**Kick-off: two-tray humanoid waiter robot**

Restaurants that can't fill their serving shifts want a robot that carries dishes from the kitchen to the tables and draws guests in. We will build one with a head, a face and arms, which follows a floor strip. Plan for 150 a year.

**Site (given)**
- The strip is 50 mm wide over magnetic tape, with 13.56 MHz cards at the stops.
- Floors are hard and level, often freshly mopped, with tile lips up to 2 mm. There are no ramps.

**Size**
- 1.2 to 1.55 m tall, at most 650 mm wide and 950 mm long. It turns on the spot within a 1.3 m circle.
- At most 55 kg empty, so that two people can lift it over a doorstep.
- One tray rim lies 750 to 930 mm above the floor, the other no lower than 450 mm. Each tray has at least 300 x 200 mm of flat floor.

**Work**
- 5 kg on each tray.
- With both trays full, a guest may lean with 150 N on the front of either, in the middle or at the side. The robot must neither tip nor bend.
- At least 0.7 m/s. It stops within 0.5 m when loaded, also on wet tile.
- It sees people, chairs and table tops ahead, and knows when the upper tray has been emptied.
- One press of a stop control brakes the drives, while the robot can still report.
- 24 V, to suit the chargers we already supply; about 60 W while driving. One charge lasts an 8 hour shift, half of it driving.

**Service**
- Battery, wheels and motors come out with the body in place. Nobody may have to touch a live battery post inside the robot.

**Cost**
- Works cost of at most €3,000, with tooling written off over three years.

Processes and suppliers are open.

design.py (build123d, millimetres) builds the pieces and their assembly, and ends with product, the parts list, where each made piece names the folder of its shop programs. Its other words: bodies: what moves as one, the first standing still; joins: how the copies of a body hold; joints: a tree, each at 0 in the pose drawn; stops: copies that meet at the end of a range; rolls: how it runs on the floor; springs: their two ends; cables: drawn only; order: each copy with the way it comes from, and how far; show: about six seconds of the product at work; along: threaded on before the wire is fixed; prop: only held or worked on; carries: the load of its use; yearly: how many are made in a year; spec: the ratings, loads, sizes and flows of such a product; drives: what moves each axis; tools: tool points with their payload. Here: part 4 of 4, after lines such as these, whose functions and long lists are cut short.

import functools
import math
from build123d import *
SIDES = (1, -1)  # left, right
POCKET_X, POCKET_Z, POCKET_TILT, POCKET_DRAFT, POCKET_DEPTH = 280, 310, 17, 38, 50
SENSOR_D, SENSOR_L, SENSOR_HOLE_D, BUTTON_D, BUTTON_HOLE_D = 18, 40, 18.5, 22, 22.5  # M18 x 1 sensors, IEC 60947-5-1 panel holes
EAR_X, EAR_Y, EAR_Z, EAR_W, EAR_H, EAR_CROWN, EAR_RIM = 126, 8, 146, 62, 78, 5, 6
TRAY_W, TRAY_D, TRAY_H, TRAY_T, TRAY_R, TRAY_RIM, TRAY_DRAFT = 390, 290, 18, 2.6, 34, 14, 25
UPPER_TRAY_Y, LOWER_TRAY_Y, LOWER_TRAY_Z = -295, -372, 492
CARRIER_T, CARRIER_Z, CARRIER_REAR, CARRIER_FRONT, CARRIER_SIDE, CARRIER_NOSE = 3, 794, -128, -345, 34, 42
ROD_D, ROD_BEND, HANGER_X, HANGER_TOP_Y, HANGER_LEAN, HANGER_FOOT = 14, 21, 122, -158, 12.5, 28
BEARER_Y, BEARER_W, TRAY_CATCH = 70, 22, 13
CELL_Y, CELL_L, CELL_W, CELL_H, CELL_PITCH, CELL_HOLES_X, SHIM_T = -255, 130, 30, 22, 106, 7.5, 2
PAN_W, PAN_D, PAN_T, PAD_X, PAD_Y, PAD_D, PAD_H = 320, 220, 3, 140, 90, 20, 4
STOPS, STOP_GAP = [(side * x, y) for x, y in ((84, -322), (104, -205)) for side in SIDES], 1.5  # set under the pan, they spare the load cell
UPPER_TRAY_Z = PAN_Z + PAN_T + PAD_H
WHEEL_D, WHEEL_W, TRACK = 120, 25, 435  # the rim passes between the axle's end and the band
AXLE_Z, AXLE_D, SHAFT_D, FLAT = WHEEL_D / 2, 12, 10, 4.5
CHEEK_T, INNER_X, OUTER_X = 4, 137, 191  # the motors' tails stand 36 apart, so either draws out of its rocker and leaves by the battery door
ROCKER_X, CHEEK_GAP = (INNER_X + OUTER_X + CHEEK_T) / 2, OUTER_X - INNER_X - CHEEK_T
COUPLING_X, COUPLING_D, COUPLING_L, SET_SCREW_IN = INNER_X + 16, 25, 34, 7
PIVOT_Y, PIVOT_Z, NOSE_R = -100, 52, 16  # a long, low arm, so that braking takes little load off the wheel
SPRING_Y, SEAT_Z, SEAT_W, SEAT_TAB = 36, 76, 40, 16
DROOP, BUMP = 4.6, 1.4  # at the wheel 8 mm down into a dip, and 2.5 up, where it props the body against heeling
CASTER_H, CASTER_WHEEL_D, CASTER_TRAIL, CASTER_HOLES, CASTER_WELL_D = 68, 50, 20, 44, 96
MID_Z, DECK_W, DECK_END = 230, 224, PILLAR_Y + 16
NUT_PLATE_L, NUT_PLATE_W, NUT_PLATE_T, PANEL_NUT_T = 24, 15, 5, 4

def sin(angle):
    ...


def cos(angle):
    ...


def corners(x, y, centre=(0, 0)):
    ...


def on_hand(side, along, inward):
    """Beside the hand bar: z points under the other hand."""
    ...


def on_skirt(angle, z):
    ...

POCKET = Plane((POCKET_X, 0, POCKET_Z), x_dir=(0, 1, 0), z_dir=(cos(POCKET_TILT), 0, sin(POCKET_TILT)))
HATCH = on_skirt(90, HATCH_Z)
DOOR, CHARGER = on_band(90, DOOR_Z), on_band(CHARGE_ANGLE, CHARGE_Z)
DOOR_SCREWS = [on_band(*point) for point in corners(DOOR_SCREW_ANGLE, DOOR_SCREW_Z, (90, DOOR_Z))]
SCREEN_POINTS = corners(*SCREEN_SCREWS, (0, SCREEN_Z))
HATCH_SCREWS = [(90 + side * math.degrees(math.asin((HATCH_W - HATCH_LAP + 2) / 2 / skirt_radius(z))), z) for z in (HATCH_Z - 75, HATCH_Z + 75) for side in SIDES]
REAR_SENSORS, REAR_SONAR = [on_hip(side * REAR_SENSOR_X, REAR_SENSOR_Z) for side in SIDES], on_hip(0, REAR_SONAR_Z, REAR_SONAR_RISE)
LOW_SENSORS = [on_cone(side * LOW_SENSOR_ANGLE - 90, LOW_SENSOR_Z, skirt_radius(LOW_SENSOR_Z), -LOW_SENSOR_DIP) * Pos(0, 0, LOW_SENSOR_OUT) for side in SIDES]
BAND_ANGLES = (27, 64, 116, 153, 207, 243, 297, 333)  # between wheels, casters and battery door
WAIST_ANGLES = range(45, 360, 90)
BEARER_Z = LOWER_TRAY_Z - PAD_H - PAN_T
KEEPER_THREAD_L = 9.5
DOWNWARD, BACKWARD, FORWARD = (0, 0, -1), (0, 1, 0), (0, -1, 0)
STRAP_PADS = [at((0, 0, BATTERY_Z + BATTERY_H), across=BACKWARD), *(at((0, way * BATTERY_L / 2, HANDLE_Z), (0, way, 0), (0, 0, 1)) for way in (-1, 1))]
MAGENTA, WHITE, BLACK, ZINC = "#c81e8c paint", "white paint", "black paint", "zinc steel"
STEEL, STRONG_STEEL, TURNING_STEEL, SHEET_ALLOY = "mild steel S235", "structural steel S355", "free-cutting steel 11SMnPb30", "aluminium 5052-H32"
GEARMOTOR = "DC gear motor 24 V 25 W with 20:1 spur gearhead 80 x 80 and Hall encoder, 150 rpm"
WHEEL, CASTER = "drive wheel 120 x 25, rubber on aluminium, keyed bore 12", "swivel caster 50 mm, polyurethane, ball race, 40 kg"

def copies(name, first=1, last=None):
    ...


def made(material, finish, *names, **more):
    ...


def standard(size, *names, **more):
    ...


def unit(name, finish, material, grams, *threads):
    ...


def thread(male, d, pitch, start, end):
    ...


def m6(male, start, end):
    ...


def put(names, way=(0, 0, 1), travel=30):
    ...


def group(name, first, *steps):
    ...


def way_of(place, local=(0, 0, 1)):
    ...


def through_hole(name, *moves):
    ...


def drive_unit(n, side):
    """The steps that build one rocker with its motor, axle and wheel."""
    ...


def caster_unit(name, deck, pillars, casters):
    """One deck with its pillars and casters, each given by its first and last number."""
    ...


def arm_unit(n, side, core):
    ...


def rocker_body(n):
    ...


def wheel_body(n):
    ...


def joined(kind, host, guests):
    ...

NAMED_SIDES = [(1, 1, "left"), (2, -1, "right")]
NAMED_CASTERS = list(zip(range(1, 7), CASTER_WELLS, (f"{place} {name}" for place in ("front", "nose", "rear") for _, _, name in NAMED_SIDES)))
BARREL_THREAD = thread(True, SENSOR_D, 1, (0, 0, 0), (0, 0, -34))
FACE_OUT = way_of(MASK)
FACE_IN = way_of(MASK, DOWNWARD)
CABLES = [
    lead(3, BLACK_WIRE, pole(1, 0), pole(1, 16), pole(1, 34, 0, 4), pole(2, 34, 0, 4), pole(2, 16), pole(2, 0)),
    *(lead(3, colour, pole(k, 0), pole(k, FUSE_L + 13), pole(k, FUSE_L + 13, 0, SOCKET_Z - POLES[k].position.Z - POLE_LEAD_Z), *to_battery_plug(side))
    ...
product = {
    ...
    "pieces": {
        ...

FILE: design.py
        **made(SHEET_ALLOY, "aluminium", "Caster deck", "Rear deck", "Middle deck", "Top deck", "Deck channel", "Cell shim", "Battery tray", "Battery strap", "Socket bracket"),
        **made(SHEET_ALLOY, "black anodised aluminium", "Weighing pan"),
        **made("rubber", "black rubber", "Buffer"),
        **made("FR4", "green", "Main board", "Driver board", "Eye board"),
        # every screw without a lock nut goes in with threadlocker, which "joins" has no word for; the catch screws come out for washing, so they have a nylon patch instead
        **standard("ISO7380 M3x6", "Board screw", "Socket screw"),
        **standard("ISO7380 M3x8", "Resistor screw"),
        **standard("ISO7380 M4x6", "Rail screw", "Earth screw"),
        **standard("ISO7380 M4x8", "Reader screw", "Catch screw"),
        **standard("ISO7380 M5x12", "Wheel screw", "Waist screw", "Body screw", "Hatch screw", "Door screw", "Screen screw", "Sleeve screw", "Neck screw", "Lock screw", "Glide screw"),
        **standard("ISO7380 M5x16", "Band screw", "Bracket screw"),
        **standard("ISO7380 M5x20", "Cap bar screw"),
        # caster screws and mast bolts stay in their tapped holes as studs, so casters and body come off from one side
        **standard("ISO7380 M6x16", "Caster screw", "Foot screw", "Guide screw", "Deck screw", "Channel screw", "Cell screw"),
        **standard("ISO7380 M6x20", "Support screw"),
        # the screws beside the track sensors are A2, which is not magnetic
        **standard("ISO7380 M4x8", "Sensor screw", finish="stainless steel", material="stainless steel 304"),
        **standard("ISO7380 M6x20", "Post screw", finish="stainless steel", material="stainless steel 304"),
        **standard("ISO4762 M4x10", "Housing screw"),
        **standard("ISO4762 M5x55", "Motor screw"),
        **standard("ISO4762 M6x35", "Neck bolt"),
        **standard("ISO4762 M6x45", "Hand screw"),
        **standard("ISO4762 M6x50", "Shoulder bolt"),
        **standard("ISO4762 M8x20", "Saddle screw"),
        **standard("ISO4762 M8x25", "Mast bolt"),
        **standard("ISO4017 M6x30", "Stop screw"),
        **standard("ISO4032 M6", "Stop nut"),
        **standard("ISO7040 M5", "Strap nut", "Bracket nut"),
        **standard("ISO7040 M6", "Caster nut", "Support nut", "Channel nut", "Shoulder nut"),
        **standard("ISO7040 M8", "Mast nut"),
        **standard("MAGNET 10x3", "Magnet"),
        **standard("STUD M3x8", "Mask stud"),
        **standard("STUD M5x16", "Strap stud"),
        **standard("ISO4026 M4x6", "Set screw"),
        **standard("DIN6799 8", "Pin clip"),
        **standard("BEARING 6001", "Bearing outer ring", "Bearing inner ring"),
        **standard("STANDOFF M3x12", "Standoff"),
        **standard("FOOT 20x4", "Tray pad"),
        "Gearmotor": unit(GEARMOTOR, "dark grey paint", "aluminium", 1420),
        "Gearmotor shaft": unit(GEARMOTOR, "steel", "steel", 31),
        "Coupling": unit("jaw coupling D25 L34, bores 10, 5 N m", "aluminium", "aluminium", 36,
                         *(thread(False, 4, 0.7, (0, COUPLING_D / 2, z), (0, SHAFT_D / 2, z)) for z in (SET_SCREW_IN, COUPLING_L - SET_SCREW_IN))),
        "Wheel hub": unit(WHEEL, "aluminium", "aluminium", 165),
        "Tyre": unit(WHEEL, "black rubber", "rubber", 117),
        "Key": unit("parallel key DIN 6885 A 4 x 4 x 14", "steel", "steel", 2),
        "Wheel washer": unit("large washer ISO 7093 M5", ZINC, "steel", 1.5),
        "Pivot bush": unit("sintered bronze flanged bush 10 x 14 x 12", "bronze", "sintered bronze", 10),
        "Caster plate": unit(CASTER, ZINC, "steel", 85),
        "Caster fork": unit(CASTER, ZINC, "steel", 75),
        "Caster wheel": unit(CASTER, "#b03020 plastic", "polyurethane", 40),
        "Battery": unit("sealed lead-acid battery 12 V 22 Ah, 181 x 77 x 167", "#303034 plastic", "ABS", 6100),
        "Terminal boot": unit("insulating boot for a battery post 12", "black rubber", "rubber", 3),
        "Fuse": unit("battery terminal fuse 15 A 58 V, breaks 2 kA, in an insulating boot", "#d01818 plastic", "rubber", 14),
        "Battery socket": unit("floating blind-mate battery socket for a panel, 2 poles, 30 A, takes up 2 mm", "#e0b020 plastic", "PA6", 8),
        "Battery plug": unit("blind-mate battery plug with shrouded contacts, 2 poles, 30 A", "#e0b020 plastic", "PA6", 7),
        "Handle": unit("bow handle 130 x 22 x 16, holes 110 apart, 25 kg", ZINC, "steel", 48),
        "Keeper": unit("shoulder screw 8 x 4, M6", "blackened steel", "steel", 9, m6(True, 0, -KEEPER_THREAD_L)),
        "Anti-tip foot": unit("nylon glide 25 x 18, for an M5 screw", "black plastic", "PA6", 8),
        "Track sensor": unit("flat magnetic guide sensor, 8 points, 10 to 40 mm over the tape, 24 V 1 W, RS-485", "#2050a0 plastic", "ABS", 60),
        "Card reader": unit("RFID card reader 13.56 MHz, 24 V 1 W, RS-485", "black plastic", "ABS", 40),
        "Grommet": unit("snap-in cable grommet, hole 30, plate 3", "black plastic", "PA6", 1.3),
        "Long grommet": unit("snap-in cable grommet, hole 30, plate 5", "black plastic", "PA6", 1.6),
        "Floor grommet": unit("snap-in cable grommet, hole 20, plate 6", "black plastic", "PA6", 1.1),
        "Lead bush": unit("nylon sleeve 14 x 12 x 31", "black plastic", "PA6", 1.4),
        "Wrist plug": unit("keyed in-line connector pair with latch, 4 poles, 3 A", "black plastic", "PA6", 2),
        "Core bush": unit("edge bush for tube 25 x 2", "black plastic", "PA6", 0.7),
        "Strap pad": unit("self-adhesive EPDM foam pad 40 x 20 x 6", "black rubber", "foam", 1),
        "Hem strip": unit("self-adhesive EPDM foam tape 10 x 6, 1.8 m", "black rubber", "foam", 14),
        "Brake resistor": unit("aluminium-housed resistor 2.7 ohm 25 W", "#c8a030 paint", "aluminium", 14),
        "Rail": unit("mounting rail EN 60715 35 x 7.5, 120 long", ZINC, "steel", 41),
        "Breaker": unit("DC circuit breaker 10 A 60 V, one pole", "white plastic", "PA6", 110),
        "Motor relay": unit("changeover power relay 16 A on rail socket, coil 24 V 0.5 W with diode", "#3060b0 plastic", "PA6", 70),
        "Terminal block": unit("rail distribution terminal block, 4 poles, 32 A", "grey plastic", "PA6", 90),
        "Front infrared sensor": unit("infrared proximity sensor M18, 5 V 0.1 W, 0.8 m", "black plastic", "ABS", 22, BARREL_THREAD),
        "Rear infrared sensor": unit("infrared proximity sensor, smooth barrel 18, 5 V 0.1 W, 0.8 m", "black plastic", "ABS", 22),
        "Upper ultrasonic sensor": unit("ultrasonic range sensor M18, 60 degree cone, 5 V 0.1 W, 0.3 to 5 m", "black plastic", "ABS", 25, BARREL_THREAD),
        "Ultrasonic sensor": unit("ultrasonic range sensor, smooth barrel 18, 60 degree cone, 5 V 0.1 W, 0.3 to 5 m", "black plastic", "ABS", 25),
        "Sensor nut": unit("panel nut M18 x 1", "black plastic", "PA6", 2, thread(False, SENSOR_D, 1, (0, 0, 0), (0, 0, PANEL_NUT_T))),
        "Panel nut": unit("panel nut M22 x 1", "black plastic", "PA6", 2, thread(False, BUTTON_D, 1, (0, 0, 0), (0, 0, PANEL_NUT_T))),
        "Charge socket": unit("keyed charge socket, 3 poles, 24 V 16 A, panel hole 22", "chrome", "zinc", 30, thread(True, BUTTON_D, 1, (0, 0, 0), (0, 0, -16))),
        "Stop button": unit("emergency stop switch 22 mm, normally closed, 24 V 3 A", "#d01818 plastic", "PC", 45, thread(True, BUTTON_D, 1, (0, 0, 0), (0, 0, -16))),
        "Power button": unit("momentary lit power switch 22 mm, 24 V 5 A", "chrome", "stainless steel", 35, thread(True, BUTTON_D, 1, (0, 0, 0), (0, 0, -18))),
        "Touch screen": unit("touch screen 7 inch, serial, 5 V 3 W", "#18181c plastic", "ABS", 380),
        "Speaker": unit("speaker 40 mm, 4 ohm 3 W", "black plastic", "steel", 28),
        "Microphone": unit("microphone module with amplifier, 5 V", "green", "FR4", 5),
        "Load cell": unit("single-point load cell 20 kg, 130 x 30 x 22", "aluminium", "aluminium", 170,
                          *(thread(False, 6, 1, (x, y, 0), (x, y, CELL_H)) for x, y in corners(CELL_HOLES_X, CELL_PITCH / 2))),
        "Dish": {**unit("porcelain dish 112, upturned", "#f6f2e4 plastic", "porcelain", 120), "prop": True},
    },
    "bodies": {
        "chassis": ["Base plate-1"],
        **{f"{name} rocker": rocker_body(n) for n, _, name in NAMED_SIDES},
        **{f"{name} wheel": wheel_body(n) for n, _, name in NAMED_SIDES},
        **{f"{name} caster fork": [f"Caster fork-{n}"] for n, _, name in NAMED_CASTERS},
        **{f"{name} caster wheel": [f"Caster wheel-{n}"] for n, _, name in NAMED_CASTERS},
    },
    "joins": [
        # MIG fillets and flare welds
        *([f"{part}-{n}", f"{plate}-{n}", "weld"] for n in (1, 2) for part in ("Pivot tube", "Spring seat") for plate in ("Inner cheek", "Outer cheek")),
        *joined("weld", "Mast-1", ["Mast foot-1", "Waist plate-1", "Board plate-1", "Saddle-1"]),
        ["Neck post-1", "Neck plate-1", "weld"], ["Hand bar-1", "Left arm core-1", "weld"], ["Hand bar-2", "Right arm core-1", "weld"],
        *joined("weld", "Carrier-1", [*copies("Hanger", 1, 3), "Brace-1"]),
        *joined("weld", "Tray bearer-1", copies("Hanger", 1, 3)), *joined("weld", "Tray bearer-2", copies("Hanger", 1, 3)), ["Brace-1", "Hanger-2", "weld"],
        *([f"Pivot bush-{k}", f"Pivot tube-{(k + 1) // 2}", "press"] for k in range(1, 5)),
        *([f"Bearing outer ring-{k}", f"Bearing housing-{(k + 1) // 2}", "press"] for k in range(1, 5)),
        *([f"Bearing inner ring-{k}", f"Axle-{(k + 1) // 2}", "press"] for k in range(1, 5)),
        # self-clinching
        *joined("press", "Board plate-1", copies("Standoff", 1, 14)), *joined("press", "Battery tray-1", copies("Strap stud", 1, 2)), *joined("press", "Battery strap-1", copies("Strap stud", 3, 6)),
        *joined("press", "Mask-1", copies("Standoff", 15, 18) + copies("Mask stud", 1, 2)),
        *joined("snap", "Middle deck-1", copies("Grommet", 1, 3)), *joined("snap", "Top deck-1", copies("Long grommet", 1, 3)),
        *joined("snap", "Waist plate-1", copies("Grommet", 4, 5)), *joined("snap", "Base plate-1", copies("Floor grommet", 1, 2)),
        *joined("press", "Battery-1", copies("Terminal boot", 1, 2)), *joined("press", "Battery-2", ["Terminal boot-3", "Fuse-1"]), ["Battery plug-1", "Battery socket-1", "press"],
        *joined("snap", "Rail-1", ["Breaker-1", "Motor relay-1", "Terminal block-1"]),
        *joined("magnet", "Mask-1", copies("Magnet", 1, 4)),
        # methacrylate adhesive, on primer where it meets PA6; a waxed screw places each nut plate while it sets
        *joined("glue", "Band-1", copies("Nut plate", 1, 8) + copies("Nut plate", 24, 27)),
        *joined("glue", "Skirt-1", copies("Nut plate", 9, 12)),
        *joined("glue", "Torso-1", copies("Nut plate", 13, 20)),
        *joined("glue", "Head-1", [*copies("Nut plate", 21, 23), *copies("Magnet", 1, 4)]), ["Neck-1", "Neck plate-1", "glue"],
        *joined("glue", "Left arm core-1", ["Upper arm-1", "Elbow-1", "Core bush-1"]), *joined("glue", "Right arm core-1", ["Upper arm-2", "Elbow-2", "Core bush-2"]),
        *([f"Forearm-{n}", f"{piece}-{n}", "glue"] for n in (1, 2) for piece in ("Elbow", "Lead bush")),
        # elastic polyurethane adhesive, which a blade cuts for a repair
        *joined("glue", "Skirt-1", copies("Side panel", 1, 2) + copies("Ultrasonic sensor", 1, 3) + copies("Rear infrared sensor", 1, 2)),
        *joined("glue", "Head-1", [*copies("Ear cap", 1, 2), "Speaker-1", "Microphone-1"]), *joined("glue", "Mask-1", ["Face-1", *copies("Eye lens", 1, 2)]),
        *([f"Buffer-{n + k}", f"{stop}-{n}", "glue"] for n in (1, 2) for k, stop in ((0, "Spring post"), (2, "Guide bolt"))),
        # self-adhesive
        ["Hem strip-1", "Band-1", "glue"], *([f"Strap pad-{k}", f"Battery-{(k + 2) // 3}", "glue"] for k in range(1, 7)),
        *joined("glue", "Weighing pan-1", copies("Tray pad", 1, 4)), *joined("glue", "Carrier-1", copies("Wrist plug", 1, 4)),
        *joined("glue", "Tray bearer-1", copies("Tray pad", 5, 6)), *joined("glue", "Tray bearer-2", copies("Tray pad", 7, 8)),
        *([f"Tray-{(k + 3) // 4}", f"Tray pad-{k}", "rests"] for k in range(1, 9)),
        *joined("rests", "Tray-1", copies("Dish", 1, 2)),
    ],
    "joints": [
        *({"name": f"{name} suspension", "type": "hinge", "on": "chassis", "moves": f"{name} rocker", "at": [side * ROCKER_X, PIVOT_Y, PIVOT_Z], "axis": [1, 0, 0],
           "range": [-DROOP, BUMP]} for _, side, name in NAMED_SIDES),
        *({"name": f"{name} wheel", "type": "hinge", "on": f"{name} rocker", "moves": f"{name} wheel", "at": [side * TRACK / 2, 0, AXLE_Z], "axis": [1, 0, 0]} for _, side, name in NAMED_SIDES),
        *({"name": f"{name} caster swivel", "type": "hinge", "on": "chassis", "moves": f"{name} caster fork", "at": [x, y, CASTER_H], "axis": [0, 0, 1]} for _, (x, y), name in NAMED_CASTERS),
        *({"name": f"{name} caster wheel", "type": "hinge", "on": f"{name} caster fork", "moves": f"{name} caster wheel", "at": [x, y + CASTER_TRAIL, CASTER_WHEEL_D / 2],
           "axis": [1, 0, 0]} for _, (x, y), name in NAMED_CASTERS),
    ],
    "stops": [{"joint": f"{name} suspension", "at": angle, "between": [f"Spring seat-{n}", f"Buffer-{n + 2 * (angle > 0)}"]} for n, _, name in NAMED_SIDES for angle in (-DROOP, BUMP)],
    "springs": [{"copy": f"Spring-{n}", "from": [f"{name} rocker", [side * ROCKER_X, SPRING_Y, SEAT_Z + CHEEK_T]], "to": ["chassis", [side * ROCKER_X, SPRING_Y, MID_Z]]} for n, side, name in NAMED_SIDES],
    # 150 rpm on a 120 wheel is 0.94 m/s, which the controller holds to 0.72; the drivers limit each motor to 3.2 A
    "drives": [{"joint": f"{name} wheel", "by": [f"Gearmotor-{n}", f"Gearmotor shaft-{n}"], "rated": 1.47, "peak": 3.1, "speed": 900, "brake": False} for n, _, name in NAMED_SIDES],
    "rolls": {"along": [0, -1, 0], "wheels": [*([f"{name} wheel", f"Tyre-{n}"] for n, _, name in NAMED_SIDES), *([f"{name} caster wheel", f"Caster wheel-{n}"] for n, _, name in NAMED_CASTERS)]},
    "tools": [{"on": "Tray-1", "at": [0, UPPER_TRAY_Y, UPPER_TRAY_Z + TRAY_T], "payload_kg": 5}, {"on": "Tray-2", "at": [0, LOWER_TRAY_Y, LOWER_TRAY_Z + TRAY_T], "payload_kg": 5}],
    "carries": [{"on": ["Tray-1"], "newtons": 49}, {"on": ["Tray-2"], "newtons": 49}],
    "cables": CABLES,
    "order": [
        *drive_unit(1, 1), *drive_unit(2, -1), caster_unit("caster deck", "Caster deck-1", (1, 2), (1, 4)),
        *(caster_unit(f"rear deck {n}", f"Rear deck-{n}", (n + 2, n + 2), (n + 4, n + 4)) for n in (1, 2)),
        group("strap", "Battery strap-1", put(copies("Strap stud", 3, 4), BACKWARD), put(copies("Strap stud", 5, 6), FORWARD),
              put("Battery plug-1", FORWARD), put(copies("Strap nut", 3, 4), FORWARD), put("Handle-1", BACKWARD), put(copies("Strap nut", 5, 6), BACKWARD)),
        group("battery pack", "Battery tray-1", put(copies("Strap stud", 1, 2), DOWNWARD), put("Battery-1"), put("Battery-2"),
              *(put([f"Strap pad-{k}", f"Strap pad-{k + 3}"], way_of(place)) for k, place in enumerate(STRAP_PADS, 1)), put("@strap", travel=180), put(copies("Strap nut", 1, 2), travel=20),
              put([*copies("Terminal boot", 1, 3), "Fuse-1"])),
        *(group(f"guide {n}", f"Guide bolt-{n}", put(f"Buffer-{n + 2}", DOWNWARD, 60)) for n in (1, 2)),
        *(group(f"stop {k}", f"Stop screw-{k}", put(f"Stop nut-{k}", DOWNWARD, 20)) for k in range(1, 5)),
        group("socket", "Socket bracket-1", put("Battery socket-1", FORWARD), put(copies("Socket screw", 1, 2), FORWARD)),
        group("middle deck", "Middle deck-1", put(copies("Grommet", 1, 3)), put("@socket", DOWNWARD), put(copies("Bracket screw", 1, 2)), put(copies("Bracket nut", 1, 2), DOWNWARD, 80)),
        group("top deck", "Top deck-1", put("Deck channel-1", DOWNWARD), put(copies("Mast bolt", 1, 4), DOWNWARD, 80), put(copies("Channel screw", 1, 6)), put(copies("Channel nut", 1, 6), DOWNWARD, 60),
              put(copies("Long grommet", 1, 3)), put("Brake resistor-1"), put(copies("Resistor screw", 1, 2)), put("Earth screw-1"),
              put("Rail-1"), put(copies("Rail screw", 1, 2)), *(put(name, travel=90) for name in ("Terminal block-1", "Motor relay-1", "Breaker-1"))),
        group("board plate", "Board plate-1", put(copies("Standoff", 1, 14), FORWARD)),
        group("mast weldment", "Mast-1", put("Waist plate-1", travel=280), put("Mast foot-1", DOWNWARD), put("Saddle-1", BACKWARD), put("@board plate", BACKWARD)),
        group("mast", "@mast weldment", *(through_hole(f"Grommet-{k}", (0, 0, 30), (side * 120, 0, 0)) for k, side in enumerate(SIDES, 4)),
              put(["Main board-1", *copies("Driver board", 1, 2)], BACKWARD), put(copies("Board screw", 1, 14), BACKWARD)),
        group("band", "Band-1", *(through_hole(f"Nut plate-{k}", (0, 0, 20), (-40 * cos(angle), -40 * sin(angle), 0), (0, 0, -100)) for k, angle in enumerate(BAND_ANGLES, 1)),
              *(through_hole(f"Nut plate-{k}", way_of(place, (0, 0, -60)), (0, 0, -200)) for k, place in enumerate(DOOR_SCREWS, 24)), put("Hem strip-1", travel=130),
              put("Charge socket-1", way_of(CHARGER), 50), through_hole("Panel nut-1", way_of(CHARGER, (0, 0, -70)), (0, 0, -200))),
        group("skirt", "Skirt-1", *(through_hole(f"Nut plate-{k}", way_of(on_skirt(*place), (0, 0, -30)), (0, 0, -400)) for k, place in enumerate(HATCH_SCREWS, 9)),
              put("Side panel-1", way_of(POCKET.location)), put("Side panel-2", (-cos(POCKET_TILT), 0, sin(POCKET_TILT))),
              *(put(f"Ultrasonic sensor-{n}", way_of(place), 90) for n, place in enumerate((*LOW_SENSORS, REAR_SONAR), 1)), put(copies("Rear infrared sensor", 1, 2), BACKWARD, 60)),
        group("torso", "Torso-1", *(through_hole(f"Nut plate-{k}", (0, 0, 10), (-50 * cos(angle), -50 * sin(angle), 0), (0, 0, -50)) for k, angle in enumerate(WAIST_ANGLES, 13)),
              *(through_hole(f"Nut plate-{k}", (0, -10, 0), (-x / 2, 0, 0), (0, 50, 0)) for k, (x, _) in enumerate(SCREEN_POINTS, 17)),
              put(["Stop button-1", "Power button-1"], BACKWARD, 60), *(through_hole(name, (0, -80, 0), (0, 0, -180)) for name in copies("Panel nut", 2, 3))),
        group("body", "@skirt", put("@torso"), put(copies("Waist screw", 1, 4), DOWNWARD, 520)),
        *arm_unit(1, 1, "Left arm core-1"), *arm_unit(2, -1, "Right arm core-1"),
        group("neck weldment", "Neck plate-1", put("Neck post-1", DOWNWARD)),
        group("face", "Mask-1", put(copies("Standoff", 15, 18) + copies("Mask stud", 1, 2), FACE_OUT), put(copies("Eye board", 1, 2), FACE_IN), put(copies("Board screw", 15, 18), FACE_IN),
              put(copies("Eye lens", 1, 2), FACE_OUT), put("Face-1", FACE_OUT)),
        group("head", "Head-1", *(through_hole(name, (0, 0, EAR_Z), (0, -160, 0)) for name in copies("Nut plate", 21, 23)),
              through_hole("Speaker-1", (100, 0, 0), (0, -160, 0)), through_hole("Microphone-1", (-100, 0, 0), (0, -160, 0)),
              put("Ear cap-1", (1, 0, 0)), put("Ear cap-2", (-1, 0, 0)), put("@neck weldment", DOWNWARD), put(copies("Neck screw", 1, 3), DOWNWARD, 160),
              put("Neck-1", DOWNWARD, 150), put(copies("Magnet", 1, 4), FACE_OUT), put("@face", FACE_OUT)),
        group("carrier weldment", "Carrier-1", put(copies("Hanger", 1, 3), DOWNWARD, 50), put("Brace-1", (1, 0, 0), 20), *(through_hole(name, (0, 0, 30), (0, -300, 0)) for name in copies("Tray bearer", 1, 2))),
        group("carrier", "@carrier weldment", put("Wrist plug-4"), *(through_hole(name, (0, 0, -20), (0, 60, 0)) for name in copies("Wrist plug", 1, 3)),
              *(through_hole(name, (0, 0, 30), (0, -400, 0)) for name in copies("Tray pad", 5, 8)),
              put([*copies("Front infrared sensor", 1, 2), "Upper ultrasonic sensor-1"], FORWARD, 60), *(through_hole(name, (0, 39, 0), (0, 0, -60)) for name in copies("Sensor nut", 1, 3))),
        {"put": ["Base plate-1"]},
        put(copies("Pivot support", 1, 2)), put(copies("Support screw", 1, 4), travel=60), put(copies("Support nut", 1, 4), DOWNWARD),
        put(copies("Keeper", 1, 2)), put(copies("Floor grommet", 1, 2)), put("Card reader-1"), put(copies("Reader screw", 1, 2)),
        put([*copies("Track sensor", 1, 2), *copies("Anti-tip foot", 1, 2)], DOWNWARD), put([*copies("Sensor screw", 1, 4), *copies("Glide screw", 1, 2)], DOWNWARD),
        put(copies("Caster post", 1, 10)), put(copies("Post screw", 1, 10), DOWNWARD), *(put(f"@{name}", travel=80) for name in ("caster deck", "rear deck 1", "rear deck 2")), put(copies("Post screw", 11, 20)),
        put(copies("Spring post", 1, 2)), put(copies("Foot screw", 1, 2), DOWNWARD), put(copies("Buffer", 1, 2)),
        put("@drive unit 1", travel=130), put("@drive unit 2", travel=130),
        put("Pivot pin-1", (1, 0, 0), 100), put("Pivot pin-2", (-1, 0, 0), 100), put(copies("Pin clip", 1, 2), travel=80),
        put("@guide 1", travel=100), put("@guide 2", travel=100), put(copies("Spring", 1, 2), travel=170),
        put("@middle deck", travel=100), put(copies("Guide screw", 1, 2)), put(copies("Upper pillar", 1, 4), travel=40),
        put("@top deck", travel=60), put(copies("Deck screw", 1, 4), travel=100),
        put("@mast", travel=100), put(copies("Mast nut", 1, 4), travel=40),
        put("@band", travel=1000), put(copies("Band screw", 1, 8), DOWNWARD),
        put("@body", travel=800), put(copies("Body screw", 1, 2), travel=380),
        put("Shoulder bar-1", (1, 0, 0), 520), put(copies("Saddle screw", 1, 2), BACKWARD, 140), put(copies("Cap bar", 1, 2), DOWNWARD), put(copies("Cap bar screw", 1, 4), DOWNWARD),
        put("@arm 1", DOWNWARD, 50), put("@arm 2", DOWNWARD, 50), put(copies("Shoulder bolt", 1, 2), BACKWARD, 60), put(copies("Shoulder nut", 1, 2), FORWARD),
        put("Sleeve cap-1", (1, 0, 0), 100), put("Sleeve cap-2", (-1, 0, 0), 100), put(copies("Sleeve screw", 1, 2), DOWNWARD, 250),
        put("@head", travel=160), put("Neck bolt-1", BACKWARD, 130),
        put("Touch screen-1", BACKWARD, 40), put(copies("Screen screw", 1, 4), BACKWARD),
        through_hole("@carrier", (0, 0, -16), (0, -20, -36), (0, -450, 0)),
        *(put(copies("Hand screw", 2 * n - 1, 2 * n), way_of(on_hand(side, 0, 0)), 420) for n, side, _ in NAMED_SIDES),
        *(put(f"@stop {k}", travel=40) for k in range(1, 5)), *(through_hole(name, (0, 0, -50), (0, -400, 0)) for name in copies("Stop nut", 5, 8)),
        put("Cell shim-1"), put("Load cell-1"), *(through_hole(f"Cell screw-{n}", (0, 0, -80), (side * 400, 0, 0)) for n, side, _ in NAMED_SIDES),
        put("Cell shim-2"), put("Weighing pan-1"), put(copies("Cell screw", 3, 4)), put(copies("Tray pad", 1, 4)),
        put("Hatch-1", way_of(HATCH), 50), *(put(f"Hatch screw-{k}", way_of(on_skirt(*place))) for k, place in enumerate(HATCH_SCREWS, 1)),
        put("@battery pack", BACKWARD, 260), put(copies("Lock screw", 1, 2), travel=20),
        put("Battery door-1", way_of(DOOR), 50), *(put(f"Door screw-{k}", way_of(place)) for k, place in enumerate(DOOR_SCREWS, 1)),
        put("Tray-1"), *(put(f"{name}-{n}", (side, 0, 0)) for name in ("Rim catch", "Catch screw") for n, side, _ in NAMED_SIDES),
        through_hole("Tray-2", (0, 0, 15), (0, -320, 0)), put(copies("Dish", 1, 2)),
    ],
    "show": [{"light": True, "seconds": 0.5}, {"move": {"roll": 900}, "seconds": 2.5},
             {"move": {"roll": 820, **{f"{name} caster swivel": math.copysign(180, -x * y) for _, (x, y), name in NAMED_CASTERS}}, "seconds": 1}, {"move": {"roll": 0}, "seconds": 2.5}],
    "spec": {"grams": 44300, "size": [None, 560, 1380], "volts": 24, "watts": 60, "run_hours": 8,
             # a hand that leans on the front of either tray, in the middle or at the side
             "loads": [*({"on": "Tray bearer-1", "newtons": 150, "way": DOWNWARD, "at": [x, LOWER_TRAY_Y - BEARER_Y, BEARER_Z + PAN_T]} for x in (0, HANGER_X)),
                       {"on": "Carrier-1", "newtons": 150, "way": DOWNWARD, "at": [*STOPS[0], CARRIER_Z]}]},
}
